Subject: Robot vacuum with two spinning mop pads

Hello,

We sell floor-care machines for flats and small houses. Our customers want one robot that vacuums and mops in a single pass, works while they are out or asleep, and looks after itself at its dock. We expect to sell 300,000 a year and can pay about 95 euros each ex works, without the dock.

It has to pass under furniture with 110 mm free beneath it and turn round between chair legs 400 mm apart (soft bristles may bend). Empty, it should weigh no more than 4 kg. It must cross bevelled door sills 15 mm high, travel at 0.25 m/s or more, map rooms in the dark, stop at stairs and notice what it touches.

We need at least 8 kPa of suction, room for 250 ml of dust and 70 ml of water, and a total load of 0.2 kg. The wet pads must rise at least 8 mm off the floor by themselves before a carpet. Rated power is 60 W at 14.4 V, the voltage of our service packs. In quiet mode one charge must last 3 hours.

The dock exists already. Its charging pins carry 20 V, 60 mm above the floor and 95 mm apart. Its water spout is 43.5 mm up and 16 mm to the robot's left of centre, and its infrared beacon is at 59.5 mm. It empties the dust through the robot's floor opening at about 16 kPa. Its water pump may fail to stop, and that must not flood the electronics.

Owners should clean the bin, filter, main brush and pads without tools. A service shop should be able to change the battery with a screwdriver.

Please send us a design and tell us openly where it is tight.

Regards,
Product management, floor care

The designer's answer:

## What the rooms and the dock ask

The worst weight is 3.4 kg plus 0.2 kg of load, or 35 N. The caster takes about 4 N and each wheel just under 16 N. On the square edge of a 15 mm step, a 72 mm wheel needs 16 N × √(36² − 21²) mm = 0.47 N m. Three hours on a 14.4 V, 5.2 Ah pack (75 Wh) allow 25 W on average.

## Everything between two wheels

The wheels stand on the body's widest line, 241 mm apart, so the robot turns on the spot. Its front is 179 mm from that centre, which gives the body a turning circle of 358 mm. From front to rear come the caster, battery, roller, dust bin and pads. The fan stands behind the bin, and the lidar above the gap between battery and roller.

| Choice | Taken | Rejected | Why it loses |
|---|---|---|---|
| Mapping | laser turret, 96.5 mm high | camera under an 80 mm top | needs light; the 110 mm limit leaves room for the turret |
| Pad lift | spindle runs backward up a cam | a lift motor for each pad | two more motors and drives against the price |
| Wheel | 72 mm | 50 mm | meets a 15 mm edge at 66° instead of 54°, so it needs more grip |
| Wheel mounting | sprung arm | fixed axle | the belly is 10 mm up; hung on a sill, fixed wheels leave the floor |
| Wheel reduction | three spur stages | two equal stages | the last gear, 91 teeth of module 0.8, is 73 mm across, wider than the tyre |

## Keeping the nose down

Pads, fan, pump and tank all lie behind the axle, and raised pads carry nothing. Seven steel plates of 38 g over the caster move the centre of mass forward by 0.26 × (125 − 8) / 3.4 ≈ 9 mm, from about 8 mm ahead of the axle. I estimate it at 17 mm ahead empty and 14 mm full. This is 0.26 kg of dead weight, which the 4 kg limit allows.

## Wheels that keep hold

The gearbox is the suspension arm: the motor lies on the pivot and the axle 55 mm behind it. The arm falls 27°, or 55 × sin 27° = 25 mm. A 12 N spring on a 33.5 mm horn gives 12 × 33.5 / 55 = 7.3 N at the tyre with the arm up, and less as the arm falls. That is below the wheel's load, so on flat floor the arm rests against the deck and the body does not bob. Two 6 × 13 × 5 bearings reach into the dished wheel, the inboard one carrying about 21 N.

## One set of gears for six drives

The price decides for brushed motors and shared gears: the first gear serves six drives, the second five, the output gear three. With the torque constant taken as voltage over no-load speed, and 70 % efficiency:

| Axis | Needs | Motor, reduction | Gives |
|---|---|---|---|
| Wheel | 0.47 N m on the sill | 365, 57.8:1 | 0.73 N m at its 0.85 A limit |
| Pad | 2.5 N × 0.6 × 45 mm = 0.07 N m | 365, 49:1 | 0.21 N m at 200 rpm |
| Roller | 0.05 N m allowed | 385, 8:1 | 0.05 N m at 1,200 rpm |
| Side brush | 0.03 N m allowed | 320, 57.8:1 | 0.06 N m at 160 rpm |
| Lidar | 0.003 N m allowed | 300, belt 6:1 | 0.008 N m at 300 rpm |

The allowances are to be tested; the roller has no margin. The hardest-worked tooth is on the nylon second pinion. At 0.7 N m on the wheel it carries 44 N, and 44 / (5 × 0.8 × 0.3) = 37 MPa. Moist PA6 yields near 45 MPa, so that is acceptable for a single sill, not for continuous running; fatigue over many sills must be worked out, and the teeth widened if they fall short.

## Pads that spin, float and lift

A slotted sleeve turns a cross pin in the pad's socket. The pin's ends stand over a ring with two helical ramps. Forward, a wrap spring lets the ring slip round, and the pad floats and can sink 4 mm into dips. In reverse the spring grips, the ring stands still, and the pin climbs until the pad is 10 mm up. Magnets hold the pads, so they pull off by hand.

## From the roller to the fan

The 38 mm roller lies between the wheels and floats 4° each way on arms of 40 mm, about 2.8 mm. A rubber bellows seals its housing against the chassis, in front of the bin's slanted throat. The bought fan gives 10 kPa. A valve in the bin's top opens at 12 kPa, so it stays shut in cleaning and lets air in when the dock pulls 16 kPa.

## Seeing and touching

Four cliff sensors look down along the front half, and a carpet sensor calls the pad lift. The bumper moves 4 mm onto two switches. At 0.3 m/s the full robot carries ½ × 3.6 × 0.3² = 0.16 J, far more than the bumper springs absorb; noses pass the rest to the deck. The controller therefore slows the robot to 0.1 m/s within 100 mm of mapped furniture, which leaves a ninth of that, 0.018 J. The turret's cap slides 1.2 mm onto its own switch under low furniture.

## Pieces and processes

At 300,000 a year almost every plastic piece earns its mould. Tall walls get 0.6° of draft.

| Pieces | Material | Process and what it asks |
|---|---|---|
| Chassis, shells, covers, roller housing | ABS | injection moulded; slides for vents and side openings |
| Bumper, lidar cap | PC-ABS | injection moulded; takes knocks |
| Gear cases, arms, wheel hubs | PA6-GF30 | injection moulded; stiff bearing seats |
| Gears | acetal against PA6 | injection moulded; unlike pairs, recessed webs |
| Tank and lid | PP | injection moulded, then welded |
| Tyres | TPE | moulded over the hubs |
| Roller sleeve, bellows | natural rubber, EPDM | pressed |
| Pinions | brass | turned and hobbed |
| Output shafts | stainless 303 | turned; flat milled |
| Caster stem and axle | stainless 304 | turned from drawn bar; clip groove in the stem |
| Plates, clamps, contacts | steel, brass | stamped |
| Gaskets | foam | die cut |

Motors, bearings, fan, pump, battery, sensors and screws are bought.

## Wires, water and order of work

The main board lies round three sides of the lidar, with sockets along its edges. Looms run back on both sides of the bin. Silicone tubes join refill port, tank, pump and pads. A level switch stops the refill at 80 ml. If the dock pumps on, a relief valve on a standpipe drops the water through the floor onto a pad.

Wheels, caster, side brush drive and roller module enter the chassis from below; tank, mop drives, duct, fan, board and lidar from above. Then come shell, bumper, battery and bottom cover. For a new battery, the shop removes the side brush and nine cover screws. Owners lift out the bin and its filter, and free the roller guard with two finger latches.

## Check against the brief

| Target | Verdict |
|---|---|
| 110 mm furniture | met, 96.5 mm |
| 400 mm between legs | met, 358 mm turning circle for the body and 368 mm with the side brush's soft arms; only its bristles reach further |
| 4 kg | met by estimate, 3.4 kg |
| 15 mm bevelled sill | torque met, 0.73 against 0.47 N m; grip to be tested, as the caster roller's radius is only 13 mm and a belly lying on the sill leaves each wheel just its spring's 7 N or less; the push up the roller guard's 49° front must be worked out, and may ask for a longer ramp or stronger springs |
| 0.25 m/s | met, 0.30 m/s at 80 rpm |
| Mapping in the dark | lidar needs no room light; to be tested |
| Stairs | to be tested; no sensor looks down at the rear, so the controller lets the robot back up only over floor that its front sensors have just crossed, and onto its dock only once they have crossed the floor before it |
| Touch | switches on bumper and cap; stopping to be tested |
| 8 kPa | met at the fan, 10 kPa at full speed; seal leakage to be tested, and at rated torque the 60 W limit leaves the fan less than 8 kPa while all drives work |
| 250 ml dust | met, about 275 ml beside the filter |
| 70 ml water | met, 80 ml |
| 0.2 kg load | met; balance estimated with it aboard |
| Pads up 8 mm | met, 10 mm |
| 60 W at 14.4 V | missed with 8 kPa at rated torque, everyday loads to be tested; the fan at full speed takes 40 W and the other shafts at rated torque 18 W before losses, so all of them together would exceed it and everyday loads must stay lower; slowing the fan to 8 kPa frees about 40 × (1 − 0.8^1.5) = 11 W, but its 29 W, 18 / 0.7 + 5 = 31 W for the geared drives with their windings' heat, and 5 W for pump, lidar and obstacle module make 65 W; the controller must slow roller and pads too, and needs a sensor for the pack's current, which isn't in the model yet |
| 3 hours, quiet | missed at rated torque, everyday loads to be tested; needs 25 W or less, about 1¼ hours at 60 W; at rated torque the shafts without the fan take 18 / 0.7 = 26 W and the windings 5 W, so quiet mode runs roller and pads at half speed and the fan at 40 % of its own; the same torque keeps the windings' 5 W, so that takes 11.5 / 0.7 + 5 + 40 × 0.4³ = 24 W and leaves 1 W, where pump, lidar and obstacle module need 5 W; pads at their everyday 0.07 N m instead of the rated 0.17 N m free about 4 W more, which leaves next to nothing for the computer; the pack therefore needs cells of about 3.5 Ah instead of 2.6 Ah, which allow 34 W; quiet mode cleans less, with 10 × 0.4² = 1.6 kPa at the fan, and its noise beside sleepers is to be measured |
| Dock positions | met: contacts at 60 mm and 95 mm apart, spout at 43.5 mm and 16 mm to the left, receiver at 59.5 mm |
| Emptying by the dock | valve opens at 12 kPa; to be tested |
| Overfilling | relief valve fitted; to be tested |
| Cleaning without tools | met |
| Battery by screwdriver | met |
| 95 euros | not costed, so quotes for bought parts and moulds must settle it before release; shared gears, brushed motors and the self-lifting pads serve it |

design.py (build123d, millimetres) builds the pieces and their assembly, and ends with product, the parts list, where each made piece names the folder of its shop programs. Its other words: bodies: what moves as one, the first standing still; joins: how the copies of a body hold; joints: a tree, each at 0 in the pose drawn; stops: copies that meet at the end of a range; couples: gears, screws, belts and cables; followers: pushed along until they touch; rolls: how it runs on the floor; springs: their two ends; cables: drawn only; order: each copy with the way it comes from, and how far; show: about six seconds of the product at work; along: threaded on before the wire is fixed; bends: pressed aside as the other moves; limbs: a latch, tab or flap that bends as part of its piece; yearly: how many are made in a year; spec: the ratings, loads, sizes and flows of such a product; drives: what moves each axis; tools: tool points with their payload. Part 1 of 5:

FILE: design.py
"""Robot vacuum with two spinning mop pads. It drives toward -y; +x is its left."""

import math

from build123d import *


SIDES = (1, -1)  # left, right
DRAFT = 0.6
WALL = 2  # chassis and bottom cover
SKIN = 2.4  # outer shells
PLAY = 0.3
GRIP = 0.08  # how much tighter a moulded seat is than what is pressed into it
BIG_PILOT, BIG_HOLE, BIG_BOSS = 2.3, 3.2, 6.2  # for thread-forming screws of 2.9
SMALL_PILOT, SMALL_HOLE, SMALL_BOSS = 1.75, 2.5, 5  # for thread-forming screws of 2.2


def both(*points):
    """Each point, and its twin on the right side."""
    return [(s * x, y) for x, y in points for s in SIDES]


def polar(r, angle, x=0, y=0):
    return x + r * math.cos(math.radians(angle)), y + r * math.sin(math.radians(angle))


def chain(*steps):
    """The axes of a gear train from the motor on, by centre distance and direction."""
    axes = [(0, 0)]
    for distance, angle in steps:
        axes.append(polar(distance, angle, *axes[-1]))
    return axes


# Body
HEIGHT, TOP, SHELL_TOP, CEILING = 96.5, 80, 77, 75
REAR_R, FRONT_R, COVER_R = 174, 163.5, 152.6
SKIRT_Z, SKIRT_REAR_Z, SKIRT_STEP_Y = 17.3, 21, 98
NOTCH_X, NOTCH_Y, NOTCH_ANGLE = 164, 11, 30  # where the rear wall turns in behind the bumper
BELLY_Z, BELLY_R, BELLY_RIM_R, BELLY_RIM_Z = 10, 146, 163, 15
FLOOR_Z, FLOOR_TOP = 22, 24  # the tray over the mop pads
DECK_Z, DECK_TOP, WALL_Z = 55, 57, 20.6  # front deck and the foot of its wall
ROOM_Y, ROOM_SIDE_Y, NOSE_Y = 25.5, 8, -160.2  # edges of the front deck
SHELL_POSTS, POST_TOP = both((42, -118), (161, 27), (136, 95), (41, 156)), 66
COVER_SCREWS, COVER_BOSS_Z = both((122, -84), (152, 62), (58, 138)), 73
BOTTOM_FRONT_SCREWS = [*both((63.5, -117), (57, -51)), (112, -89)]
BOTTOM_REAR_SCREWS = [(0, 31), (-99, 29), *both((151, 40))]
BOTTOM_SEAT, BOTTOM_BOSS_Z = 15, 17
LABEL = (-51, 51, -80, -48)
LOOM_HOLES, LOOM_D = both((50, -143), (128, -83)), 11
PLUG_OPENINGS = [(34, 48, -51, -28), (-48, -34, -51, -42)]  # the leads of the wheels and the roller rise through these
VENT_X, VENT_Z, VENT_PITCH, VENT_H, VENTS = (79, 100), 30, 5.4, 2.4, 8
PANEL_X, PANEL_Y, PANEL_TOP, PANEL_CORNER = 70, 157, 70, 4
PANEL_SCREWS, PANEL_SEAT = both((52, 155.5)), 31
PORTS, PORT_Y = ((26, 51, 68), (25, 34, 48)), 162  # dock receiver above, refill port below
RECEIVER_W, RECEIVER_H = 39, 5  # its window
REFILL_X, REFILL_Z = 16, 43.5
CONTACT_ANGLE, CONTACT_Z, CONTACT_W, CONTACT_H, CONTACT_T, CONTACT_R = 16, 60, 26, 14, 0.5, 173
CONTACT_TAB, CONTACT_REACH = 3, 7
DOCK_ROLLERS, DOCK_ROLLER_D, DOCK_ROLLER_W, DOCK_STUB_D = ((169.5, SHELL_TOP), (168, 22.7)), 9, 5.4, 2.4

# Top
LID_EDGE = [(40, -42.3), (70, -42), (92, -40), (115, -32), (127.5, -17.5), (132, 5), (128, 34), (119, 58), (105, 73.5), (82, 82), (43, 85.3), (0, 86)]
LID_GROOVE = [0, 0, 0, 0, 0, 0, 0, 0, 1.2, 3.4, 4.6, 5]  # the finger groove's width along that edge
LID_NOTCH_R, LID_GAP = 52, 0.4
LID_MAGNETS, MAGNET_Z, MAGNET_GAP = both((85, -30), (112, 52)), 73.6, 1
FINGER_RECESS, LID_LIP = (-24, 24, 78, 93), 1.6  # a fingertip goes down the groove and under the lid's rear edge
BUTTON_X, BUTTON_Y = 14, -129.5
BUTTON_SCREW_X, BUTTON_BOARD_Z, BOARD_T, KEY_H, KEY_SKIN = 24, 69, 1.6, 5, 1.2

# Bumper
BUMPER_Y, BUMPER_R, BAND_R, LIP_R = -4, 174, 175, 157
STRIP_Z, BUMPER_Z, BAND_TOP, LIP_Z, BUMPER_TOP, STRIP_R = 17.3, 20.3, 27, 77.3, 79.5, 165
BUMPER_TRAVEL, BUMPER_END_Y = 4, 5.5
STRIP_SCREWS = [polar(168, s * a - 90, 0, BUMPER_Y) for a in (14, 29, 57.5, 86) for s in SIDES]
BUMPER_BOSS_TOP = 28
BUMPER_PEGS, PEG_D, BUMPER_FLOAT = both((80, -139), (158, -28)), 4, 1.8
BUMPER_NOSES = both((46, DECK_Z - 0.5), (72, DECK_Z - 0.5))  # in (x, z)
WINDOW_W, WINDOW_H, WINDOW_Z, WINDOW_Y, PANE_T = 63, 26, 50, -168, 1.5
SIDE_WINDOW = (-43, -24, 34, 62)
WALL_SENSOR_Z = 52  # sunk into the deck, so that its whole face looks through the side window
BUMPER_SPRING_X, BUMPER_SPRING_Y, BUMPER_SPRING_L, BUMPER_SPRING_D, BUMPER_WIRE = 84, -149, 18, 5.8, 0.35
BUMPER_SWITCH, PUSH_Z = (64, -138), 60
CLIFFS, CLIFF_Z, CLIFF_TOP = both((49, -147), (142.5, -69)), 15.8, 19
CLIFF_EARS, CLIFF_SCREW, CLIFF_PEG = (-1, 1, 1, -1), 13.5, 18  # the end that has the ear, and its two holes from the middle
CARPET_SENSOR, CARPET_D, CARPET_Z, CARPET_H = (-36, -129), 12, BELLY_Z + 3, 9

# Gears shared by the wheels, the mops, the roller and the side brush: (module, teeth, shift)
PINION, FIRST_WHEEL = (0.5, 12, 0.3), (0.5, 48, -0.3)
FIRST_PINION, SECOND_WHEEL, IDLER, ROLLER_GEAR = (0.6, 12, 0.3), (0.6, 52, -0.3), (0.6, 38, -0.3), (0.6, 24, 0.3)
SECOND_PINION, OUTPUT_GEAR, MOP_GEAR = (0.8, 12, 0.3), (0.8, 40, -0.3), (0.8, 34, -0.3)
BACKLASH, PIN_D, PIN_BORE, PIN_SEAT, PIN_L, PIN_Z = 0.1, 2, 2.1, 1.98, 12, 0.9  # each gear pin is shut in between two blind seats
LONG_PIN_L, LONG_PIN_Z, COVER_SEAT_Z = 16, -2.8, 10.2  # the second gear's pin, and the foot of its boss in the cover
CASE_PLATE, CASE_H, CASE_T, CASE_WALL = 2, 12, 14, 1.6  # heights from the motor's face
LOW_TEETH, FIRST_TEETH, HIGH_TEETH = (2.5, 7.5), (4.2, 7.2), (8, 11.3)
SHAFT_D, SHAFT_L, SHAFT_FLAT, FLAT_L, KNURL = 6, 25, 2.3, 5, (2.2, 7.8)  # output shafts
FLAT_CUT = FLAT_L + 0.7  # the flat runs on past the hub, which seats on the shaft's end
WHEEL_MESHES = [(PINION, FIRST_WHEEL), (FIRST_PINION, SECOND_WHEEL), (SECOND_PINION, OUTPUT_GEAR)]
MOP_MESHES = [*WHEEL_MESHES[:2], (SECOND_PINION, MOP_GEAR)]
ROLLER_MESHES = [WHEEL_MESHES[0], (FIRST_PINION, IDLER), (IDLER, ROLLER_GEAR)]


def train(meshes, *angles):
    return chain(*[(a[0] * (a[1] + b[1]) / 2, angle) for (a, b), angle in zip(meshes, angles)])


# Brushed motors by their standard cans: diameter, length, boss, shaft, screws from the axis, thread
MOTOR_365, MOTOR_385 = (27.7, 32.6, 10, 2.3, 8, 2.5), (27.7, 37.8, 10, 2.3, 8, 2.5)
MOTOR_320, MOTOR_300 = (24.4, 18, 6, 2, 8.5, 2), (24.4, 12.3, 6, 2, 8.5, 2)
MOTOR_SEAT = 1.5  # under the heads of the M2.5 screws
MOTOR_SHAFT_L, PINION_Z, PINION_GRIP, KNURL_GRIP = 7.7, 3, 0.02, 0.1

# Wheels
TRACK, WHEEL_D, WHEEL_W, TREAD_D, RIM_D, BLOCKS = 241, 72, 17, 68, 63, 18
AXLE_Z, ARM_X, ARM_DROP = WHEEL_D / 2, 129.5, 27
WHEEL_AXES = train(WHEEL_MESHES, 0, 0, 0)
PIVOT_Y = -WHEEL_AXES[3][0]
ARM_RADII, ARM_BOSSES = (14, 14.6, 18.3, 18.8), [(x, s * y) for x, y in ((17.5, 15.3), (44.5, 16.5)) for s in SIDES]
WHEEL_BEARINGS = (-9.5, -3)  # two 686
HORN, HORN_Z = [(-5, 10), (1, 10), (-3, 29), (-9, 29)], 3.5  # the arm's lever for its spring and its switch
EYE, EYE_W, EYE_T = (-6, 33.5), 6, 3
SPRING_X, SPRING_Y, SPRING_Z = ARM_X + CASE_H - EYE_T / 2, PIVOT_Y + EYE[0] + EYE_W / 2, AXLE_Z + EYE[1]
SPRING_L, SPRING_D, SPRING_WIRE = 68, 8, 0.9
STUB_D, CAP_END, CAP_EARS = 6, -43, ARM_BOSSES[:2]
LEAD_WINDOW = (14.4, 4.9, 8.9)  # wide, high and off the axis: the motor's six-way plug passes it
WHEEL_PLUG, WHEEL_PLUG_Z, WHEEL_PLUG_SIZE = (70, -53), 29, (6, 14, 16)  # each wheel is unplugged here from below
SADDLES, CLAMP_PITCH, CLAMP_T = ((147.2, 143.8, 146.8), (82.8, 83.2, 86.2)), 14, 1  # screws, and rib from and to
CLAMP_Z = AXLE_Z - STUB_D / 2 - 0.15
WELL = (109.4, 130.6, -44, 40)
DROP_SWITCH_X = 139.4

# Caster
CASTER_Y, CASTER_WELL_D, CASTER_D, CASTER_TRAIL, CASTER_ROLLER_D, CASTER_ROLLER_W = -133, 49, 44, 10, 26, 25
BAY_Z, YOKE_TOP, STEM_D, STEM_Z, SOCKET_TOP, CASTER_AXLE_D, CASTER_AXLE_L = 33, 29, 4, 25, 44, 3, 30
CLIP_Z, CLIP_BORE = SOCKET_TOP + 0.2, 3.2  # DIN 6799
AXLE_GATE = 2.6  # the axle snaps through this into its seats, and pulls out with the roller
WEIGHT, WEIGHT_T, WEIGHT_PLATES, WEIGHT_SCREWS = (-28, 28, -141, -109), 3, 7, both((19, -122))  # they keep the nose down while the pads are raised
WEIGHT_TOP, WEIGHT_BORES = BAY_Z + WALL + WEIGHT_PLATES * WEIGHT_T, (9.2, 7)  # round the caster's socket and the screws' bosses
OBSTACLE_SCREWS = both((32, -147))

# Roller
ROLLER_Y, ROLLER_D, ROLLER_X, BLADES, BLADE_TWIST, SLEEVE_D, TWIST_STEPS = -19, 38, (-88, 80), 6, 75, 28, 15
NUB_D, NUB_H = 1.4, 0.4  # one row between each two blades
ROLLER_Z, CORE_D, SLEEVE_BORE = ROLLER_D / 2, 24, 24.05
FLOAT_Y, FLOAT_ARM_X, FLOAT_DOWN, FLOAT_UP = -59, 40, 4, 4
HOUSING, HOUSING_Z, HOUSING_WALL = (-104, 88, -41, 9), 10, 1.8
FACET, INCLINE = 25.5, 35.4  # the throat's face and the bin's seat, at 45 degrees, from the roller's axis
THROAT_X, THROAT_W, THROAT_H = -23, 60, 14
BELLOWS_STEP, BELLOWS_RIM, BELLOWS_PRELOAD = 4.6, 8, 0.6
FENCE_H, FENCE_RUN, FENCE_PLAY, FENCE_Y = 3, 1.3, 0.15, (1, 18)  # the run is how far the rim slides for each mm that it leaves its seat
RAMP_H, RAMP_RUN, RAMP_Y = 0.9, 4, 5  # the same for the rim's upper edge
ROLLER_AXES = train(ROLLER_MESHES, 223, 285, 205)
ROLLER_RADII, ROLLER_BOSSES = (14.5, 14.6, 14, 11.6), [(-26.5, -6.6), (8.2, -20.6), (-37, -38.1)]
FLANGE_GRIPS = (2.26, 2.4)  # the housing's flange is thinner or thicker by its draft
DOWEL_D, DOWEL_H, FLOAT_STOP = 4.9, 4, (25, -27)  # the flange's boss for the third screw, which comes through the gear case
END_CAP, END_CAP_X = 16, (-97, -89)
SQUARE_END, SQUARE_PLAY = HOUSING[1] - 1, 0.1  # the blades' thrust holds the roller's square against a ledge in the gear's socket
BEARING_BOSS_D = 22.7  # on the roller's gear case
GUARD, GUARD_Z, GUARD_T, OPENING_Y = (-105, 105, -41, 21), 2, 1.6, (-33, -7)
GUARD_CORNER, GUARD_ENDS, GUARD_END_Y = (11.5, 5.5), (-90, 82), 18  # its cut corner; outside these x it ends sooner
END_WALL = (HOUSING[1] - 1.8, HOUSING[1] - 0.6)  # on the guard, under the housing's flange
LIP_BEVEL = (0.8, 0.6)  # the lip and the edge under it fall away from the blades
FINGERS, LIP_LUGS, LIP_LUG_Y = (-57.5, -22, 13.5, 49), (-70, -29.5, 19, 59.5), 3.7
LATCHES, LATCH_Y, LATCH_L, LATCH_W, LATCH_TRAVEL = (-52, 41.5), 14, 15.5, 9.6, 5.5
LATCH_Z, LATCH_TOP, LATCH_POST, LATCH_NOSE, LATCH_TAIL = 6.3, 8.9, -15, 2.5, 16
LATCH_SPRING_D, LATCH_WIRE, LATCH_SPRING_L, LATCH_SPRING_Z = 4.4, 0.4, 15, 6.7
LATCH_COVER, LATCH_SLOT = (-21, 35, -6.7, 6.7), (LATCH_POST - LATCH_NOSE - 0.2, -6.4, -2.3, 2.3)
GUARD_HOOKS = (-90.8, 82.5)

# Side brush
BRUSH, BRUSH_R, BRUSH_ARMS, BRUSH_TURN, DISH_R, DISH_Z = (-113.5, -92.5), 75, (0, -83), 65, 52, 14.6
BRUSH_AXES, BRUSH_FACE_Z = train(WHEEL_MESHES, -90, -220, -140), 35
BRUSH_RADII, BRUSH_BOSSES = (12.5, 14.6, 18.3, 18.8), [(-13, -28.6), (14.6, -8), (-7, 15.4)]
BRUSH_ARM_Z = (5.5, 9)

# Mops
MOP_X, MOP_Y, PAD_D, PAD_BOSS_D, DISC_D, MOP_LIFT = 66, 94, 131, 35, 124, 10
PAD_BOSS_Z, PILE_Z, PAD_TOP, DISC_TOP = 3, 5, 6, 7.8
HOOK_TAPE = (116, 82)
MOP_AXES, MOP_FACE_Z, MOP_ANGLE = train(MOP_MESHES, 0, 0, 0), 60, 12
MOP_RADII, MOP_BOSSES = (14, 14.6, 18.3, 16.7), [(11, 16.2), (11, -16.2), (74, 0)]
SOCKET_D, SOCKET_Z, SOCKET_H, STEM_AF, STEM_TOP = 14, 11, 44, 8, 24
MOP_SINK = 4  # the pad follows the floor this far down, as its pile flattens and into dips
CAM_R, CAM_Z, CAM_RAMP, CAM_STOP, CAM_FLANGE = (11.2, 13.9), 31.5, (20, 148), 166, (30.4, 1.4)
LUG_D, LUG_L = 3, 26  # the cross pin, whose ends ride on the cam
LUG_Z = CAM_Z + MOP_SINK + LUG_D / 2
CAM_SET, CAM_BACK, CAM_TURN = 54.4, 46.8, 104.8  # the pin's place on the cam with the pad on the floor, and the turns from there to both stops
TOWER_Z, BUSH_TOP = 31.5, 30
MOP_BEARING, SLEEVE_Z, SLEEVE_ROOF = (20, 27, 22.2, 4), 31.7, 65.5  # 6704: bore, outside, between its rings, width; the gear's slotted sleeve
WRAP_WIRE, WRAP_TURNS, WRAP_PITCH, WRAP_R, WRAP_BEND, WRAP_LEG = 0.8, 6, 0.82, 14.2, 1.6, 5  # the one-way spring round the cam
MOP_SPRING_D, MOP_WIRE, MOP_SPRING_L = 11.8, 0.7, SLEEVE_ROOF - SOCKET_H
KEEPER_D, KEEPER_Z = 8, STEM_TOP + 1  # the socket's magnet lies on a ledge, and the pad's reaches up to it
WATER_OUTLETS, DRAINS = both((44, 116)), both((92, 69), (88, 112))
TUBE_D, NIPPLE_D, BARB_D, NIPPLE_BORE, NIPPLE_L = 5, 3.4, 3.84, 1.5, 8  # silicone tube 3 x 5

# Lidar
LIDAR_Y, CAP_D, CAP_RIM_Z, CAP_RING_Z, CAP_POSTS = -60, 73, 89, 81, (-90, 50, 130)
CAP_SCREWS = [polar(46, a, 0, LIDAR_Y) for a in (0, 180, 270)]
CAP_RING_R, CAP_TRAVEL, CAP_FOOT_Z = CAP_D / 2 + 2.3, 1.2, COVER_BOSS_Z - 1.8  # a knock slides the cap back onto its switch
CAP_SPRING_Y, CAP_SPRING_L, CAP_SPRING_D, CAP_WIRE, CAP_PUSHER, CAP_SWITCH = -20, 9, 4.4, 0.35, (12, -21), (13.2, -12.5)
LIDAR_Z, LIDAR_MOTOR, LIDAR_SCREWS = 63.5, (46.5, 135), both((30, -28), (41, 4))
LIDAR_BEARING_Z, BELT_Z, ROTOR_Z, ROTOR_TOP, HOOD_TOP = 67, 70, 72.5, 74, 93
ROTOR_D, ROTOR_PITCH, PULLEY_PITCH, BELT_D = 62, 60, 10, 1.5
TEETH_R, FORK_W, FORK_REACH = (23.6, 24.8), 4, 2.4  # the angle teeth, and the light barrier that straddles them
HOOD_SCREWS, HEAD_SCREWS, LENSES, LENS_Z = [(25, 0), (-25, 0), (0, 25)], both((12, -21)), ((-9, 9), (10, 6)), 85
LIDAR_BOARD_D, LIDAR_BOARD_Z, LIDAR_BOARD_T = 50, 59.2, 1
LIDAR_BOARD_SCREWS = [polar(21, a) for a in (90, 210, 330)]

# Bin, fan, water, battery and main board
BIN, BIN_Z, BIN_TOP, BIN_WALL, BIN_SEAL = (-88, 38, -4, 69), 27, 74, 1.6, 1.3
BIN_GAP, BIN_RIBS, BIN_PLATE_Z = 2, (-70, 20), BIN_TOP + BIN_SEAL
FILTER_WINDOW, FILTER_Y, FILTER_T, FILTER_TOP = (-46, 28, 36, 66), BIN[3] - 4.05, 12, BIN_TOP - 1.6
BIN_HINGE_Y, KNUCKLE_D, KNUCKLES, BIN_OPENS = BIN[3] + 2.6, 4.6, ((-64, 1), (14, -1)), 186  # each hinge's outer end, and the way inward
CATCH_X, CATCH_W, CATCH_Z, CATCH_BENDS = -45, 16, 62.5, 4.5
FLAP, FLAP_T, BIN_VALVE = (-THROAT_W / 2 + 0.5, THROAT_W / 2 - 0.5, -12, 5.4), 0.6, (-65, 32)
BIN_SENSOR = (-42, FILTER_Y - FILTER_T / 2)  # under the magnet in the filter's frame
FAN_Y, FAN_D, FAN_Z = 116, 62, 41
DUCT_Y, DUCT_Z, DUCT_TOP, DUCT_W, DUCT_END, DUCT_BOX_Y = 70.5, FLOOR_TOP + 1.4, 38, 68, 149.5, 83
DUCT_SCREWS = both((28, 89), (28, 143))
FOAM_R, FOAM_ANGLE, FAN_OUTLET = 162, 121, (-50, 10, 30.5)  # its mouth in x, and its sides from the fan's axis
TANK, TANK_TOP, TANK_PORTS = (41.5, 105, 26.2, 63.5), 73.3, ((90, 31), (50, 52))  # 80 ml up to the level sensor
TANK_PORT_Y, TANK_RIB_W = TANK[3] + 0.6, 5.4
OVERFLOW, OVERFLOW_TOP = (62, 48), 70
LEVEL_SENSOR, LEVEL_SIZE = (72, 66.5), (16, 10, 3)  # in (x, z)
BREATHER = (TANK[1] - 10, TANK[2] + 10)
PUMP, PUMP_Z, PUMP_SCREWS = (90, 126), 32, [(74, 134), (106, 118)]
PUMP_INLET_Z, PUMP_OUTLET_Z, PUMP_OUTLETS, PUMP_REACH = 40, 48, (-3.5, 3.5), 20
SPEAKER = (-142, 60)
BATTERY, BATTERY_Z, CELL_D = (-61, 75, -105, -67), 14.5, 18.5  # the pack in its sleeve, 136 x 38 x 38
BATTERY_TOP, BATTERY_PAD, BATTERY_PADS = BATTERY_Z + BATTERY[3] - BATTERY[2], (12, 19, 3.5), (-48, 62)
BATTERY_PLUG, BATTERY_PLUG_Z, BATTERY_PLUG_SIZE = (101, -118), 33, (14.8, 8.4, 19)
BOARD_Z, BOARD_SCREWS = 61, both((24, -103), (98, -34), (98, -88))
BOARD_EDGE = [(50, -134), (56, -126), (76, -120), (104, -94), (104, -26), (49, -26), (49, -86), (37, -98)]
PLUGS = {  # the mouth of each socket, and the way it faces
    "battery": (90, -107, -47.1), "left side cliff": (104, -78.4, 0), "left drop": (104, -69.9, 0), "left rear": (104, -57.2, 0),
    "left wheel": (49, -44.5, 180), "roller": (49, -31.4, 180), "cap": (49, -68, 180),
    "brush": (-104, -79.4, 180), "right side cliff": (-104, -70.5, 180), "right drop": (-104, -62, 180), "wall": (-104, -53.5, 180),
    "right wheel": (-49, -44.5, 0), "lidar": (-49, -72, 0), "speaker": (-49, -63.5, 0), "fan": (-86.6, -26, 90), "right rear": (-73.3, -26, 90), "dock": (-61.2, -26, 90),
    "left bumper": (45, -134, -90), "left front cliff": (36.5, -134, -90), "buttons": (14, -134, -90), "obstacle": (-12.75, -134, -90),
    "carpet": (-27.3, -134, -90), "right front cliff": (-36.5, -134, -90), "right bumper": (-45, -134, -90)}
BUTTON_SCREWS = [*both((BUTTON_SCREW_X, 0)), (0, 0)]
BUTTON_PLUG, LIDAR_PLUG = (0, -11, -90), (-24.2, 0, 180)

# Microswitch and loudspeaker, from their data sheets
SWITCH_HX = -5.4  # lever's hinge along x
SWITCH_HY = 5.3  # lever's hinge above the mounting holes
SWITCH_REACH = 10.8  # lever's length from its hinge
SWITCH_LIFT = 12.5  # lever's slope at rest
SWITCH_WIDE = 3.2  # lever width
SWITCH_ROLLER = 0  # roller diameter, 0 for a plain lever
SWITCH_RISE = 0  # roller's axis above the lever
SWITCH_L = 12.8  # case length
SWITCH_H = 6.5  # case height
SWITCH_T = 5.8  # case thickness
SWITCH_BELOW = 1.5  # mounting holes above the case's foot
SWITCH_PITCH = 6.5  # between the mounting holes
SWITCH_HOLE = 2  # mounting hole
SWITCH_PX = -1.5  # plunger from the middle, along x
SWITCH_PD = 1.6  # plunger diameter
SWITCH_TX = [-5.08, 0, 5.08]  # terminals along x, from the hinge on: common, make, break
SWITCH_TERM_W = 1.2  # terminal width
SWITCH_TERM_L = 3.5  # terminal length
SWITCH_TERM_T = 0.5  # terminal thickness
SWITCH_EYE = 0  # hole in the terminal, 0 for none
SPEAKER_D = 28  # outside diameter
SPEAKER_H = 5  # depth over all
SPEAKER_RIM = 2  # width of the gasket on the rim
SPEAKER_RIM_H = 0.6  # gasket thickness
SPEAKER_TRAY = 2.6  # basket depth, rim to floor
SPEAKER_FLOOR = 22  # diameter of the basket's floor
SPEAKER_CUP = 13.5  # magnet cup diameter
SPEAKER_VENT = 2.2  # vents in the floor


# Sketches
def circle(x, y, d):
    return Pos(x, y) * Face(Wire.make_circle(d / 2))


def polygon(points, r=0):
    face = Face(Wire.make_polygon(points))
    face = face if face.normal_at().Z > 0 else Face(Wire.make_polygon(points[::-1]))
    return face.fillet_2d(r, face.vertices()) if r else face


def rect(x0, x1, y0, y1, r=0, grow=0):
    (x0, x1), (y0, y1) = sorted((x0, x1)), sorted((y0, y1))
    return polygon([(x0 - grow, y0 - grow), (x1 + grow, y0 - grow), (x1 + grow, y1 + grow), (x0 - grow, y1 + grow)], r and r + grow)


def centred(w, h, r=0, x=0, y=0):
    return rect(x - w / 2, x + w / 2, y - h / 2, y + h / 2, r)


def hexagon(across):
    return polygon([polar(across / math.sqrt(3), 60 * k) for k in range(6)])


def ring(d, bore, x=0, y=0):
    return circle(x, y, d) - circle(x, y, bore)


def hull(circles, grow=0):
    """The outline that a band takes round circles (x, y, r)."""
    circles = [(x, y, r + grow) for x, y, r in circles]
    outer = [max(circles, key=lambda c: c[0] * math.cos(k * math.pi / 90) + c[1] * math.sin(k * math.pi / 90) + c[2]) for k in range(180)]
    outer = [c for k, c in enumerate(outer) if c != outer[k - 1]]
    pairs = list(zip(outer, outer[1:] + outer[:1]))
    ways = [math.degrees(math.atan2(b[1] - a[1], b[0] - a[0]) - math.acos((a[2] - b[2]) / math.dist(a[:2], b[:2]))) for a, b in pairs]
    edges = []
    for k, (a, b) in enumerate(pairs):
        turn = (ways[k] - ways[k - 1]) % 360
        edges.append(Edge.make_three_point_arc(*[polar(a[2], ways[k - 1] + f * turn, *a[:2]) for f in (0, 0.5, 1)]))
        edges.append(Edge.make_line(polar(a[2], ways[k], *a[:2]), polar(b[2], ways[k], *b[:2])))
    return Face(Wire(edges))


def slot(a, b, width):
    return hull([(*a, width / 2), (*b, width / 2)])


def sector(r0, r1, a0, a1):
    arcs = [Edge.make_three_point_arc(*[polar(r, a) for a in (a0, (a0 + a1) / 2, a1)]) for r in (r0, r1)]
    return Face(Wire([arcs[0], Edge.make_line(polar(r0, a1), polar(r1, a1)), arcs[1], Edge.make_line(polar(r1, a0), polar(r0, a0))]))


def teeth(module, count, shift):
    """An involute spur gear of 20 degrees, with a tooth on +x."""
    alpha, pitch = math.radians(20), module * count / 2
    base, root, tip = pitch * math.cos(alpha), pitch - module * (1.25 - shift), pitch + module * (1 + shift)
    involute = lambda a: math.tan(a) - a
    middle = (module * (math.pi / 2 + 2 * shift * math.tan(alpha)) - BACKLASH / 2) / (2 * pitch) + involute(alpha)
    half = lambda r: math.degrees(middle - involute(math.acos(min(base / r, 1))))
    start, edges = max(base, root), []
    flank = (start, start + 0.4 * (tip - start), tip)
    for k in range(count):
        at = 360 * k / count
        edges += [Edge.make_three_point_arc(*[polar(r, at + s * half(r)) for r in flank]) for s in SIDES]
        edges.append(Edge.make_line(polar(tip, at - half(tip)), polar(tip, at + half(tip))))
        edges.append(Edge.make_line(polar(root, at + half(root)), polar(root, at + 360 / count - half(root))))
        if start > root:
            edges += [Edge.make_line(polar(root, at + s * half(root)), polar(start, at + s * half(root))) for s in SIDES]
    return Face(Wire(edges))


def radial(x, y):
    """A frame at this point whose y points away from the robot's middle."""
    return Pos(x, y) * Rot(0, 0, math.degrees(math.atan2(y, x)) - 90)


# Features
ALONG_X = Plane.YZ  # sketch in (y, z), heights are x
ALONG_Y = Plane((0, 0, 0), (-1, 0, 0), (0, 1, 0))  # sketch in (-x, z), heights are y
FROM_FRONT = Plane.XZ  # sketch in (x, z), heights are -y


def prisms(sketch, z0, z1, draft=DRAFT, on=Plane.XY):
    """Sketches extruded from z0 to z1, narrowing on the way; up to 3 high they take no draft."""
    solids = []
    for face in [f for s in (sketch if isinstance(sketch, list) else [sketch]) for f in s.faces()]:
        solid = Solid.extrude(Pos(0, 0, z0) * face, (0, 0, z1 - z0))
        if draft and abs(z1 - z0) > 3.01:
            walls = [f for f in solid.faces() if abs(f.normal_at().Z) < 0.5]
            solid = solid.draft(walls, Plane((0, 0, z0), z_dir=(0, 0, z1 - z0)), draft)
        solids.append(on.location * solid)
    return solids


def prism(*sizes, **words):
    return prisms(*sizes, **words)[0]


def pad(*sizes, **words):
    add(prisms(*sizes, **words))


def pocket(*sizes, **words):
    add(prisms(*sizes, **words), mode=Mode.SUBTRACT)


def bosses(points, d, *sizes, **words):
    pad([circle(*p, d) for p in points], *sizes, **words)


def holes(points, d, z0, z1, draft=0, **words):
    pocket([circle(*p, d) for p in points], z0, z1, draft, **words)


def pilots(points, d, mouth, end, **words):
    holes(points, d, mouth, end, DRAFT, **words)


def turned(profile, x=0, y=0):
    """A profile in (r, z), as points or as a sketch, revolved about the upright through x, y."""
    return Pos(x, y) * Solid.revolve(Plane.XZ * (polygon(profile) if isinstance(profile, list) else profile), 360, Axis.Z)


def lofted(*levels, on=Plane.XY):
    """Straight walls between sketches, given as (sketch, height)."""
    return on.location * Solid.make_loft([Pos(0, 0, z) * sketch.faces()[0].outer_wire() for sketch, z in levels], ruled=True)


def lean(height):
    return height * math.tan(math.radians(DRAFT))


def sunk_posts(points, d, mouth, end, hole):
    """Hollow posts with a screw hole in their floor; the screw goes down inside them."""
    way = math.copysign(1, end - mouth)
    bosses(points, d, mouth, end)
    holes(points, d - 3, mouth, end - 2 * way, DRAFT)
    holes(points, hole, end - 2 * way, end)


def hanging_posts(points, root, end):
    """Long posts, cored from their root, that end in a boss for a thread-forming screw of 2.9."""
    way = math.copysign(1, end - root)
    bosses(points, 9, root, end - 9 * way)
    bosses(points, BIG_BOSS, end - 9 * way, end)
    holes(points, 6, root, end - 11 * way, DRAFT)
    pilots(points, BIG_PILOT, end, end - 11 * way)


def nipple(at, way):
    """A barbed nipple for the water tubes; its barb is stripped from the steel."""
    profile = [(0, -1), (NIPPLE_D / 2, -1), (NIPPLE_D / 2, NIPPLE_L - 3.3), (BARB_D / 2, NIPPLE_L - 3), (NIPPLE_D / 2 - 0.2, NIPPLE_L), (0, NIPPLE_L)]
    return Plane(at, z_dir=way).location * turned(profile)


def slope(distance):
    """A plane at 45 degrees, up and behind the roller, with its origin amid the throat."""
    y, z = polar(distance, 45, ROLLER_Y, ROLLER_Z)
    return Plane((THROAT_X, y, z), (1, 0, 0), (0, 1, 1))


def throat(distance):
    """The plan of the suction window in that plane."""
    return centred(THROAT_W, THROAT_H / math.sqrt(2), 3, THROAT_X, slope(distance).origin.Y)


def horn_at(z):
    """Where the horn's rear face crosses this height when the wheel has dropped."""
    a, b = [(Rot(0, 0, -ARM_DROP) * Pos(*p)).position for p in HORN[1:3]]
    return PIVOT_Y + a.X + (b.X - a.X) * (z - AXLE_Z - a.Y) / (b.Y - a.Y)


# Where the units stand; each gear case has the motor's face on its z = 0
ARM_AT = [Plane((s * ARM_X, PIVOT_Y, AXLE_Z), (0, 1, 0), (s, 0, 0)).location for s in SIDES]
MOP_AT = [Pos(s * MOP_X, MOP_Y, MOP_FACE_Z) * Rot(0, 0, 90 + s * (90 - MOP_ANGLE)) * Pos(-MOP_AXES[3][0], 0) for s in SIDES]
BRUSH_AT = Pos(*BRUSH, BRUSH_FACE_Z) * Rot(180, 0, 0) * Pos(-BRUSH_AXES[3][0], -BRUSH_AXES[3][1])
ROLLER_AT = Plane((HOUSING[1], ROLLER_Y - ROLLER_AXES[3][0], ROLLER_Z - ROLLER_AXES[3][1]), (0, 1, 0), (1, 0, 0)).location
SPINDLES = both((MOP_X, MOP_Y))
LIDAR_MOTOR_AT = polar(*LIDAR_MOTOR)
CLAMP_SCREWS = both(*[(x, PIVOT_Y + s * CLAMP_PITCH / 2) for x, _, _ in SADDLES for s in SIDES])
SWITCH_PINS, SWITCH_STROKE, SWITCH_PRESSED = both((SWITCH_PITCH / 2, 0)), 10.5, 6.1  # the last: from the pins to what has pressed the lever
DROP_SWITCH = (DROP_SWITCH_X, horn_at(DECK_TOP + (SWITCH_T + SWITCH_WIDE) / 2) + SWITCH_PRESSED)
LEVER_HINGE = Pos(SWITCH_HX, SWITCH_HY, SWITCH_T / 2)
FLIPPED = Pos(0, 0, SWITCH_T) * Rot(0, 180, 0)
SWITCH_AT = [Pos(*p, DECK_TOP) * Rot(0, 0, 180) * turn for p, turn in zip([*both(DROP_SWITCH, BUMPER_SWITCH), CAP_SWITCH], 3 * (Pos(), FLIPPED))]
LATCH_AT = [Pos(x, LATCH_Y) * Rot(0, 0, 90 - s * 90) for x, s in zip(LATCHES, SIDES)]  # x points the way that they open
CONTACT_AT = [Rot(0, 0, -s * CONTACT_ANGLE) * Pos(0, CONTACT_R, CONTACT_Z) * ALONG_Y.location * Rot(0, 0, 90 - s * 90) for s in SIDES]
FOAM_AT = radial(*polar(FOAM_R, FOAM_ANGLE))
WALL_SENSOR_AT = Pos(-155, sum(SIDE_WINDOW[:2]) / 2)
CLIFF_AT = [radial(*p) * Rot(0, 0, 90 - 90 * s) for p, s in zip(CLIFFS, CLIFF_EARS)]
HINGE_AT = [Plane((x, BIN_HINGE_Y, BIN_TOP), z_dir=(way, 0, 0)).location for x, way in KNUCKLES]
LEVEL_AT = Pos(LEVEL_SENSOR[0], TANK[3], LEVEL_SENSOR[1]) * Rot(-90, 0, 0)


def plan(frame, points):
    """Points of a unit, seen from above."""
    return [tuple((frame * Pos(*p)).position)[:2] for p in points]


MOP_POSTS = [p for frame in MOP_AT for p in plan(frame, MOP_BOSSES)]
BRUSH_POSTS = plan(BRUSH_AT, BRUSH_BOSSES)
LIDAR_POSTS = [(x, y + LIDAR_Y) for x, y in LIDAR_SCREWS]
CLIFF_POSTS = [plan(at, [(CLIFF_SCREW, 0)])[0] for at in CLIFF_AT]


# Body and covers
def behind(y, inset=0):
    """All that lies behind the slanted lines at the bumper's ends."""
    rise = math.tan(math.radians(NOTCH_ANGLE))
    y += inset / math.cos(math.radians(NOTCH_ANGLE))
    edge = [(140, y + (140 - NOTCH_X) * rise), (190, y + (190 - NOTCH_X) * rise), (190, 200)]
    return polygon(edge + [(-x, y) for x, y in edge[::-1]])


def body_plan(inset=0, front=(0, FRONT_R), round_in=4):
    """The smaller front circle and the larger rear one, joined by the notches."""
    face = (circle(0, front[0], 2 * (front[1] - inset)) + (circle(0, 0, 2 * (REAR_R - inset)) & behind(NOTCH_Y, inset))).faces()[0]
    corners = lambda f, outer: [v for v in f.vertices() if 0 < v.Y < 30 and (abs(v.X) > 166) == outer]
    inner = corners(face, False)
    face = face.fillet_2d(7 - inset, corners(face, True))
    return face.fillet_2d(round_in, [v for v in face.vertices() if any(v.distance_to(c) < 0.01 for c in inner)]) if round_in else face


def deck_plan(inset=0):
    edge = [(170, NOSE_Y + inset), (170, ROOM_SIDE_Y - inset), (150 - inset, ROOM_SIDE_Y - inset), (150 - inset, WELL[3] + WALL - inset),
            (WELL[0] - 3 + inset, WELL[3] + WALL - inset), (WELL[0] - 3 + inset, ROOM_Y - inset)]
    return circle(0, 0, 2 * (FRONT_R - inset)) & polygon(edge + [(-x, y) for x, y in edge[::-1]])


def bay_plan(grow=0):
    """The sunken bay over the caster, for the obstacle module."""
    return rect(-29, 29, -170, -108, 3, grow) + rect(-38, 38, -170, -141, 0, grow)


def bin_seat(grow, top, bottom):
    return prism(rect(BIN[0] - 0.5, BIN[1] + 0.5, -12, 40, 0, grow), top, bottom).split(slope(INCLINE - grow))


def wall_notches():
    """Where the brush's gear case and the outer pivot clamps pass under the deck's wall."""
    clamps = [rect(s * (SADDLES[0][0] - 3.7), s * 160, PIVOT_Y - CLAMP_PITCH / 2 - 3.7, PIVOT_Y) for s in SIDES]
    return prisms(clamps, WALL_Z, CLAMP_Z) + prisms(sector(FRONT_R - 5, FRONT_R + 5, 212.5, 230.5), WALL_Z, BRUSH_FACE_Z)


def hump_vents():
    """Notches through which the roller motor's warm air rises out of its hump."""
    return prisms([centred(9, 7, 0, x, -19.5) for x in (56, 70, 84)], CEILING, 63)


def seal_fence():
    """A low fence under the bin's seat: as the roller sinks, the sides and the lower edge of the bellows' rim leave the seat and run on inside it."""
    seat, half = INCLINE - WALL, THROAT_W / 2
    path = lambda off: (Pos(0, FENCE_RUN * (BELLOWS_PRELOAD + off)) * rect(-half, half, -THROAT_H * 2, THROAT_H / 2, 2, BELLOWS_RIM + FENCE_PLAY + 2 * lean(off)), -off)
    outline = rect(THROAT_X - half - BELLOWS_RIM - 1.8, THROAT_X + half + BELLOWS_RIM + 1.8, -20, FENCE_Y[1], 9) & rect(-180, 180, FENCE_Y[0], 180)
    block = prism(outline, 50, FLOOR_TOP).split(slope(seat - FENCE_H)).split(slope(seat + 0.5), Keep.BOTTOM)
    return block - lofted(path(-1), path(FENCE_H + 1), on=slope(seat))


def seal_ramp():
    """Inside the upper edge of that rim the seat rises a little, so that this edge stays on it too."""
    path = lambda off: (Pos(0, RAMP_RUN * off) * rect(-THROAT_W / 2, THROAT_W / 2, -THROAT_H / 2, THROAT_H / 2, 2, BELLOWS_RIM - 1 - FENCE_PLAY), -off)
    outline = rect(-180, 180, -20, RAMP_Y) - centred(THROAT_W + 3, THROAT_H, 4, THROAT_X, slope(INCLINE - 1).origin.Y)
    return lofted(path(-0.2), path(RAMP_H), on=slope(INCLINE - WALL)) & prism(outline, DECK_TOP, FLOOR_TOP, 0)

def make_chassis():
    wells = [rect(s * WELL[0], s * WELL[1], *WELL[2:], 3) for s in SIDES]
    motor_room = (BIN[1] + 4.2, WELL[0] - 2.6, -20, ROOM_Y - WALL - 0.4)
    with BuildPart() as chassis:
        pad(deck_plan(), WALL_Z, DECK_TOP)
        pad(body_plan(SKIN + PLAY, round_in=0) & rect(-180, 180, ROOM_SIDE_Y - 1, 180), FLOOR_Z, FLOOR_TOP)
        pad([rect(s * WELL[0], s * WELL[1], WELL[2], WELL[3] - 0.4, 3, WALL) for s in SIDES] + [rect(*motor_room, 3, WALL)], DECK_TOP, CEILING - 0.2)
        room = prism(deck_plan(WALL), WALL_Z, DECK_Z).cut(prism(bay_plan(WALL), DECK_TOP, BAY_Z), bin_seat(WALL, DECK_TOP, WALL_Z))
        add(room, mode=Mode.SUBTRACT)
        bosses([CARPET_SENSOR], CARPET_D + 4, DECK_Z, CARPET_Z + 3.2)
        pocket([w & rect(-150, 150, -50, WELL[3] - 0.4) for w in wells] + [rect(*motor_room, 3)], DECK_Z, CEILING - WALL)
        pocket(bay_plan(), DECK_TOP, BAY_Z + WALL)
        add(bin_seat(0, DECK_TOP, FLOOR_TOP), mode=Mode.SUBTRACT)
        pocket(throat(INCLINE - 1), 20, DECK_TOP)
        add([seal_fence(), seal_ramp()])

        # Under the deck: battery bay, wheel partitions, caster well, saddles
        pad(rect(*BATTERY, 0.6, 0.6 + 2.2) - rect(*BATTERY, 0.6, 0.6), DECK_Z, BELLY_Z + 3)
        pocket(rect(BATTERY[1], BATTERY[1] + 4, -90, -82), BELLY_Z + 3, 38)  # the battery's lead
        pad([rect(s * (WELL[0] - 2.4), s * WELL[0], -37, ROOM_Y - 1) for s in SIDES], DECK_Z, WALL_Z)
        pad(ring(CASTER_WELL_D + 4.4, CASTER_WELL_D, 0, CASTER_Y) - rect(-16, 16, CASTER_Y, 0), BAY_Z, BELLY_Z + 6.2)
        bosses([(0, CASTER_Y)], 8.5, BAY_Z + WALL, SOCKET_TOP)
        holes([(0, CASTER_Y)], STEM_D + 0.15, BAY_Z, SOCKET_TOP)
        pad([rect(s * x0, s * x1, PIVOT_Y - CLAMP_PITCH / 2, PIVOT_Y + CLAMP_PITCH / 2) for _, x0, x1 in SADDLES for s in SIDES], DECK_Z, CLAMP_Z)
        bosses(CLAMP_SCREWS, 5.8, DECK_Z, CLAMP_Z)
        pad([rect(s * (FLOAT_ARM_X - 5), s * (FLOAT_ARM_X - 1.8), BATTERY[3] + 2, FLOAT_Y + 6) for s in SIDES], DECK_Z, ROLLER_Z - STUB_D / 2 - 0.15)
        seats = [(PIVOT_Y, AXLE_Z, s * (x0 - 1), s * (x1 + 0.5)) for _, x0, x1 in SADDLES for s in SIDES]
        for y, z, x0, x1 in seats + [(FLOAT_Y, ROLLER_Z, -FLOAT_ARM_X, FLOAT_ARM_X)]:
            pocket(hull([(y, z, STUB_D / 2 + 0.15), (y, z - 4, STUB_D / 2 + 0.2)]), x0, x1, 0, on=ALONG_X)
        hanging_posts(BOTTOM_FRONT_SCREWS, DECK_TOP, BOTTOM_BOSS_Z)
        x, y = max(BRUSH_POSTS)
        pad(rect(x, BATTERY[0] - 1.6, y - 3, y + 3), DECK_Z, BRUSH_FACE_Z)  # joins the nearest post to the battery bay's wall
        sunk_posts(BRUSH_POSTS, 8, DECK_TOP, BRUSH_FACE_Z, SMALL_HOLE)
        add(wall_notches() + hump_vents(), mode=Mode.SUBTRACT)
        holder = lambda s, reach: circle(s * CLIFF_SCREW, 0, 6) + rect(s * CLIFF_SCREW, s * (CLIFF_PEG + 1.3), -1.1, 1.1) + centred(2.2, reach, 0, s * CLIFF_SCREW, reach / 2)
        pad([radial(*p) * holder(s, FRONT_R - 1.4 - math.hypot(*p, CLIFF_SCREW)) for p, s in zip(CLIFFS, CLIFF_EARS)], DECK_Z, WALL_Z)
        pad([at * circle(CLIFF_PEG, 0, 1.4) for at in CLIFF_AT], WALL_Z, CLIFF_TOP)
        holes([CARPET_SENSOR], CARPET_D - GRIP, CARPET_Z + 3.2, CARPET_Z + CARPET_H)
        holes([CARPET_SENSOR], CARPET_D - 1.6, DECK_TOP, CARPET_Z + CARPET_H, DRAFT)
        (x, y), (w, d, h) = WHEEL_PLUG, WHEEL_PLUG_SIZE
        pad([rect(s * (x - 0.5), s * (x + w / 2 + 2), y - d / 2 - 2, y + d / 2 + 2) for s in SIDES], DECK_Z, WHEEL_PLUG_Z + h / 2)
        pocket([centred(w + 0.1, d + 0.1, 0, s * x, y) for s in SIDES], DECK_TOP - WALL, WHEEL_PLUG_Z + h / 2, -DRAFT)
        pad([radial(*p) * rect(-1.6, 1.6, -0.5, 2) for p in BUMPER_PEGS], DECK_Z, WALL_Z)
        bosses(BUMPER_PEGS, PEG_D + 2 * lean(DECK_Z - STRIP_Z), DECK_Z, STRIP_Z + PLAY)
        w, d, _ = BATTERY_PLUG_SIZE
        pad(radial(*BATTERY_PLUG) * rect(-w / 2 - 2, w / 2 + 2, -d / 2 - 2, 7), DECK_Z, BATTERY_PLUG_Z + 8)
        pocket(radial(*BATTERY_PLUG) * centred(w + 0.3, d + 0.3), BATTERY_PLUG_Z + 8, DECK_TOP)
        bosses(OBSTACLE_SCREWS, BIG_BOSS, BAY_Z, BAY_Z - 6)
        bosses(WEIGHT_SCREWS, BIG_BOSS + 0.4, BAY_Z + WALL, WEIGHT_TOP - 0.2)
        bosses(BOTTOM_REAR_SCREWS, BIG_BOSS, FLOOR_Z, BOTTOM_BOSS_Z)

        # On the deck
        sunk_posts(SHELL_POSTS[:2], 10, DECK_Z, POST_TOP, BIG_HOLE)
        bosses(BOARD_SCREWS, SMALL_BOSS, DECK_TOP, BOARD_Z)
        bosses(LIDAR_POSTS, SMALL_BOSS, DECK_TOP, LIDAR_Z)
        bosses([p for at in SWITCH_AT for p in plan(at, SWITCH_PINS)], SWITCH_HOLE - 0.1, DECK_TOP, DECK_TOP + 3)
        anchor, seat = SPRING_Y + SPRING_L, BUMPER_SPRING_Y + BUMPER_SPRING_L
        pad([rect(s * (WELL[1] + 1), s * (SPRING_X + 4), anchor - 0.1, anchor + 2.4) + centred(3, 10, 0, s * SPRING_X, anchor + 6) for s in SIDES], DECK_TOP, SPRING_Z - 0.6)
        pad([centred(2.6, 3.6, 1, s * SPRING_X, anchor + 2.1) for s in SIDES], SPRING_Z - 0.6, CEILING - 0.2)  # the shell shuts the spring's loop in on this post
        pad([rect(x - 5, x + 5, seat - 5, seat + 1.8) - rect(x - 3.2, x + 3.2, seat - 9, seat) for x in (BUMPER_SPRING_X, -BUMPER_SPRING_X)], DECK_TOP, PUSH_Z + 4)
        pad(WALL_SENSOR_AT * rect(-10, 5.6, -10.6, 10.6) & deck_plan(1), DECK_Z, WALL_SENSOR_Z - WALL)
        pocket(WALL_SENSOR_AT * rect(-10, 4, -9, 9), WALL_SENSOR_Z, DECK_TOP, -DRAFT)
        pocket([rect(s * (ARM_X + HORN_Z - 0.5), s * (ARM_X + CASE_H + 0.6), SPRING_Y - EYE_W - 0.5, horn_at(DECK_TOP)) for s in SIDES], DECK_Z, DECK_TOP)
        holes(LOOM_HOLES, LOOM_D, DECK_Z, DECK_TOP)
        pocket([rect(*opening, 2) for opening in PLUG_OPENINGS], DECK_Z, DECK_TOP)
        holes([plan(BRUSH_AT, BRUSH_AXES)[0]], MOTOR_320[0] - 2, DECK_Z, DECK_TOP)
        holes([(LIDAR_MOTOR_AT[0], LIDAR_MOTOR_AT[1] + LIDAR_Y)], MOTOR_300[0] + 2, DECK_Z, DECK_TOP)

        # On the rear floor
        pad(rect(BIN[0] - 2.7, BIN[1] + 2.7, ROOM_Y - 1, BIN[3] + 2.3) - rect(BIN[0] - 0.3, BIN[1] + 0.3, 0, BIN[3] + 0.1) - rect(-55, BIN[1] + 0.3, 60, 80), FLOOR_TOP, DECK_TOP)
        pad([rect(x - 0.8, x + 0.8, 36, BIN[3] - 4) for x in BIN_RIBS], FLOOR_TOP, BIN_Z)
        pad(rect(*TANK, 4, 1.2) - rect(*TANK, 4, -0.4), FLOOR_TOP, FLOOR_TOP + 3)
        holes([OVERFLOW], 9, FLOOR_Z, FLOOR_TOP)
        holes(DRAINS, 6, FLOOR_Z, FLOOR_TOP)
        pad([ring(42, 39.2, *plan(at, MOP_AXES)[0]) - circle(*SPEAKER, 30) for at in MOP_AT], FLOOR_TOP, FLOOR_TOP + 2)  # dams round the mop motors' terminals
        bosses(BOTTOM_REAR_SCREWS, BIG_BOSS, FLOOR_TOP, FLOOR_TOP + 2.5)
        sunk_posts(SHELL_POSTS[2:], 10.4, FLOOR_Z, POST_TOP, BIG_HOLE)
        sunk_posts(MOP_POSTS, 8.6, FLOOR_Z, MOP_FACE_Z, SMALL_HOLE)
        bosses(SPINDLES, 2 * CAM_R[0] - 0.3, FLOOR_TOP, BUSH_TOP + 1.2)
        holes(SPINDLES, 18.8, FLOOR_Z, FLOOR_Z + 3)  # lip seal 14 x 19 x 3, in a rubber jacket
        holes(SPINDLES, 18 - GRIP, FLOOR_Z, BUSH_TOP)  # sintered bush 14 x 18
        holes(SPINDLES, SOCKET_D + 1, BUSH_TOP, BUSH_TOP + 1.2)
        pad([Pos(x, y - WRAP_BEND) * (rect(s * 16.2, s * 19.6, -2.1, 2.1) - rect(s * 16, s * 21, -0.55, 0.55)) for (x, y), s in zip(SPINDLES, SIDES)], FLOOR_TOP, FLOOR_TOP + 3)  # forks for the one-way springs' legs
        bosses(DUCT_SCREWS, BIG_BOSS, FLOOR_TOP, DUCT_TOP - WALL)
        bosses(PUMP_SCREWS, BIG_BOSS, FLOOR_TOP, PUMP_Z)
        add([nipple((*p, FLOOR_TOP), (0, 0, 1)) for p in WATER_OUTLETS])
        pilots(WATER_OUTLETS, NIPPLE_BORE, FLOOR_Z, FLOOR_TOP + NIPPLE_L)
        pad(ring(31.2, 28.2, *SPEAKER), FLOOR_TOP, FLOOR_TOP + 3)
        holes([SPEAKER], 24, FLOOR_Z, FLOOR_TOP)
        mouth, (front, rear) = FAN_OUTLET[0] + 2, (FAN_Y + FAN_OUTLET[1] - PLAY, FAN_Y + FAN_OUTLET[2] + PLAY)
        walls = rect(-97, mouth + 2.3, front - 2.3, front) + rect(-66, mouth + 2.3, rear, rear + 2.3) + [FOAM_AT * rect(s * 15, s * 20.4, -7.4, 7.4) for s in SIDES]
        pad(walls - FOAM_AT * centred(36, 10), FLOOR_TOP, CEILING - 0.2)  # they lead the fan's air to the foam and the vents
        pad(rect(mouth, mouth + 2, front - 1, rear + 1), FLOOR_TOP, FAN_Z - 0.2)
        bosses(PANEL_SCREWS, BIG_BOSS, FLOOR_TOP, PANEL_SEAT)
        y, z = DOCK_ROLLERS[1]
        pad(rect(-7, 7, y - 6.5, y + 3), FLOOR_Z, FLOOR_Z - 2.5)
        pocket(rect(-3, 3, y - 5, y + 6), FLOOR_TOP, FLOOR_Z - 2.5)
        pocket(hull([(y, z, DOCK_STUB_D / 2 + 0.12), (y, z + 3, DOCK_STUB_D / 2 + 0.15)]), -5.6, 5.6, 0, on=ALONG_X)

        # Pilot holes
        holes(CLAMP_SCREWS, 3, DECK_TOP, CLAMP_Z + 8, DRAFT)
        pilots(CLAMP_SCREWS, SMALL_PILOT, CLAMP_Z, CLAMP_Z + 8)
        holes(CLIFF_POSTS, 3, DECK_TOP, WALL_Z + 8, DRAFT)
        pilots(CLIFF_POSTS, SMALL_PILOT, WALL_Z, WALL_Z + 8)
        holes(WEIGHT_SCREWS, 3.2, BAY_Z, WEIGHT_TOP - 11, DRAFT)
        pilots(WEIGHT_SCREWS, BIG_PILOT, WEIGHT_TOP - 0.2, WEIGHT_TOP - 11)
        pilots(PANEL_SCREWS, BIG_PILOT, PANEL_SEAT, FLOOR_TOP - 1)
        pilots(BOARD_SCREWS, SMALL_PILOT, BOARD_Z, DECK_Z)
        pilots(LIDAR_POSTS, SMALL_PILOT, LIDAR_Z, DECK_TOP)
        pilots(OBSTACLE_SCREWS, BIG_PILOT, BAY_Z + WALL, BAY_Z - 6)
        pilots(BOTTOM_REAR_SCREWS, BIG_PILOT, BOTTOM_BOSS_Z, FLOOR_TOP + 2.5)
        pilots(DUCT_SCREWS, BIG_PILOT, DUCT_TOP, FLOOR_TOP)
        pilots(PUMP_SCREWS, BIG_PILOT, PUMP_Z, FLOOR_TOP - 0.4)
    return chassis.part


def belly(up):
    """All that lies above the underside, raised by up."""
    rim = BELLY_Z + (180 - BELLY_R) * (BELLY_RIM_Z - BELLY_Z) / (BELLY_RIM_R - BELLY_R)
    drum = turned([(0, BELLY_Z + up), (BELLY_R, BELLY_Z + up), (180, rim + up), (180, 30 + up), (0, 30 + up)])
    dish = polygon([(0, 0), (DISH_R + 8, 0), (DISH_R + 8, BELLY_Z + up - 1.8), (DISH_R - 20, DISH_Z + up), (0, DISH_Z + up)])
    return drum - turned(dish.fillet_2d(40, [v for v in dish.vertices() if v.X == DISH_R - 20]), *BRUSH)


def wheel_opening(side, grow=0):
    edge = [(WELL[0] + 0.6, -50), (147, -50), (147, -15), (144.5, 20), (133, 20), (133, WELL[3] - 1), (WELL[0] + 0.6, WELL[3] - 1)]
    face = polygon([(side * x, y) for x, y in edge], 3)
    return Face(face.outer_wire().offset_2d(grow)) if grow else face


def make_bottom_cover():
    def pads(grow):
        face = (circle(MOP_X, MOP_Y, PAD_D + 5 + grow) + circle(-MOP_X, MOP_Y, PAD_D + 5 + grow) + rect(-MOP_X, MOP_X, 59 - grow / 2, 120)).faces()[0]
        return face.fillet_2d(10 - grow / 2, [v for v in face.vertices() if abs(v.X) < 20 and v.Y < 60])  # the tongue between the pads

    outline = (circle(0, 0, 2 * BELLY_RIM_R) & rect(-180, 180, -180, ROOM_SIDE_Y)) + body_plan(SKIN + PLAY, round_in=0)
    outline = (outline & rect(-180, 180, -180, SKIRT_STEP_Y - 9)) - pads(0)
    screws = BOTTOM_FRONT_SCREWS + BOTTOM_REAR_SCREWS
    with BuildPart() as cover:
        add(belly(0) - belly(WALL))
        add(prisms((pads(3.6) - pads(0)) & rect(-140, 140, 0, SKIRT_STEP_Y - 10), BELLY_Z, WALL_Z - PLAY))  # wall round the pads
        bosses(screws, 9.6, BELLY_Z, BOTTOM_BOSS_Z)
        pad([radial(*p) * centred(23.6, 10.6, 1.5) for p in CLIFFS], BELLY_Z, CLIFF_TOP - 2)
        bosses([CARPET_SENSOR], CARPET_D + 3.6, BELLY_Z, CARPET_Z + 3)
        pad(ring(CASTER_WELL_D + 4, CASTER_WELL_D, 0, CASTER_Y) - rect(-9, 9, -115, -100), BELLY_Z, BELLY_Z + 6)
        pad([rect(s * (FLOAT_ARM_X - 4.6), s * (FLOAT_ARM_X - 2.4), FLOAT_Y - 5, FLOAT_Y + 5) for s in SIDES], BELLY_Z + 1, ROLLER_Z - STUB_D / 2 - 0.15)
        pad([rect(s * (WELL[0] - 1.8), s * (WELL[0] - 0.4), -36, ROOM_Y - 1) for s in SIDES], BELLY_Z + 1, WALL_Z - PLAY)  # they back the strips between roller and wheels
        add(belly(0), mode=Mode.INTERSECT)
        add(prism(outline, 0, 30, 0), mode=Mode.INTERSECT)
        pocket([wheel_opening(s) for s in SIDES] + [guard_plan(-1.5), circle(*BRUSH, 30)], 0, 30, 0)
        holes([(0, CASTER_Y)], CASTER_WELL_D, BELLY_Z, BELLY_Z + 6)
        holes(screws, 6.6, BELLY_Z, BOTTOM_SEAT, DRAFT)
        holes(screws, BIG_HOLE, BOTTOM_SEAT, BOTTOM_BOSS_Z)
        holes([CARPET_SENSOR], CARPET_D - 2, BELLY_Z, CARPET_Z)
        add(turned([(0, BELLY_Z), (7.5, BELLY_Z), (5, BELLY_Z + 1.5), (0, BELLY_Z + 1.5)], *CARPET_SENSOR), mode=Mode.SUBTRACT)
        holes([CARPET_SENSOR], CARPET_D + 0.5, CARPET_Z, CARPET_Z + 3)
        add([radial(*p) * lofted((centred(25, 11, 1), BELLY_Z + 1), (centred(18.4, 6, 1), CLIFF_Z - 0.6), (centred(18.4, 6, 1), CLIFF_Z)) for p in CLIFFS], mode=Mode.SUBTRACT)
        pocket([radial(*p) * centred(20.8, 7.8, 0.5) for p in CLIFFS], CLIFF_Z, CLIFF_TOP - 0.5)
        pocket(rect(*LABEL, 3), BELLY_Z, BELLY_Z + 0.3)
    return cover.part


def vent_slots():
    return [rect(s * VENT_X[0], s * VENT_X[1], z - VENT_H / 2, z + VENT_H / 2, 1.1) for s in SIDES for z in [VENT_Z + k * VENT_PITCH for k in range(VENTS)]]


def vent_grooves():
    """Shallow grooves that carry the vents' lines on, and fade out."""
    grooves = []
    for z in [VENT_Z + k * VENT_PITCH for k in range(VENTS)]:
        r = REAR_R - lean(z - SKIRT_Z)
        for s in SIDES:
            floor = [polar(r - depth, 90 - s * angle) for depth, angle in ((0.7, 36), (0.5, 46), (-0.05, 57))]
            corners = [floor[2], (floor[2][0], 150), (floor[0][0], 150), floor[0]]
            grooves.append(prism(Face(Wire([Edge.make_three_point_arc(*floor), *Wire.make_polygon(corners, close=False).edges()])), z - VENT_H / 2, z + VENT_H / 2))
    return grooves


def shell_room():
    return prism(body_plan(SKIN, round_in=4 + SKIN), SKIRT_Z, CEILING)
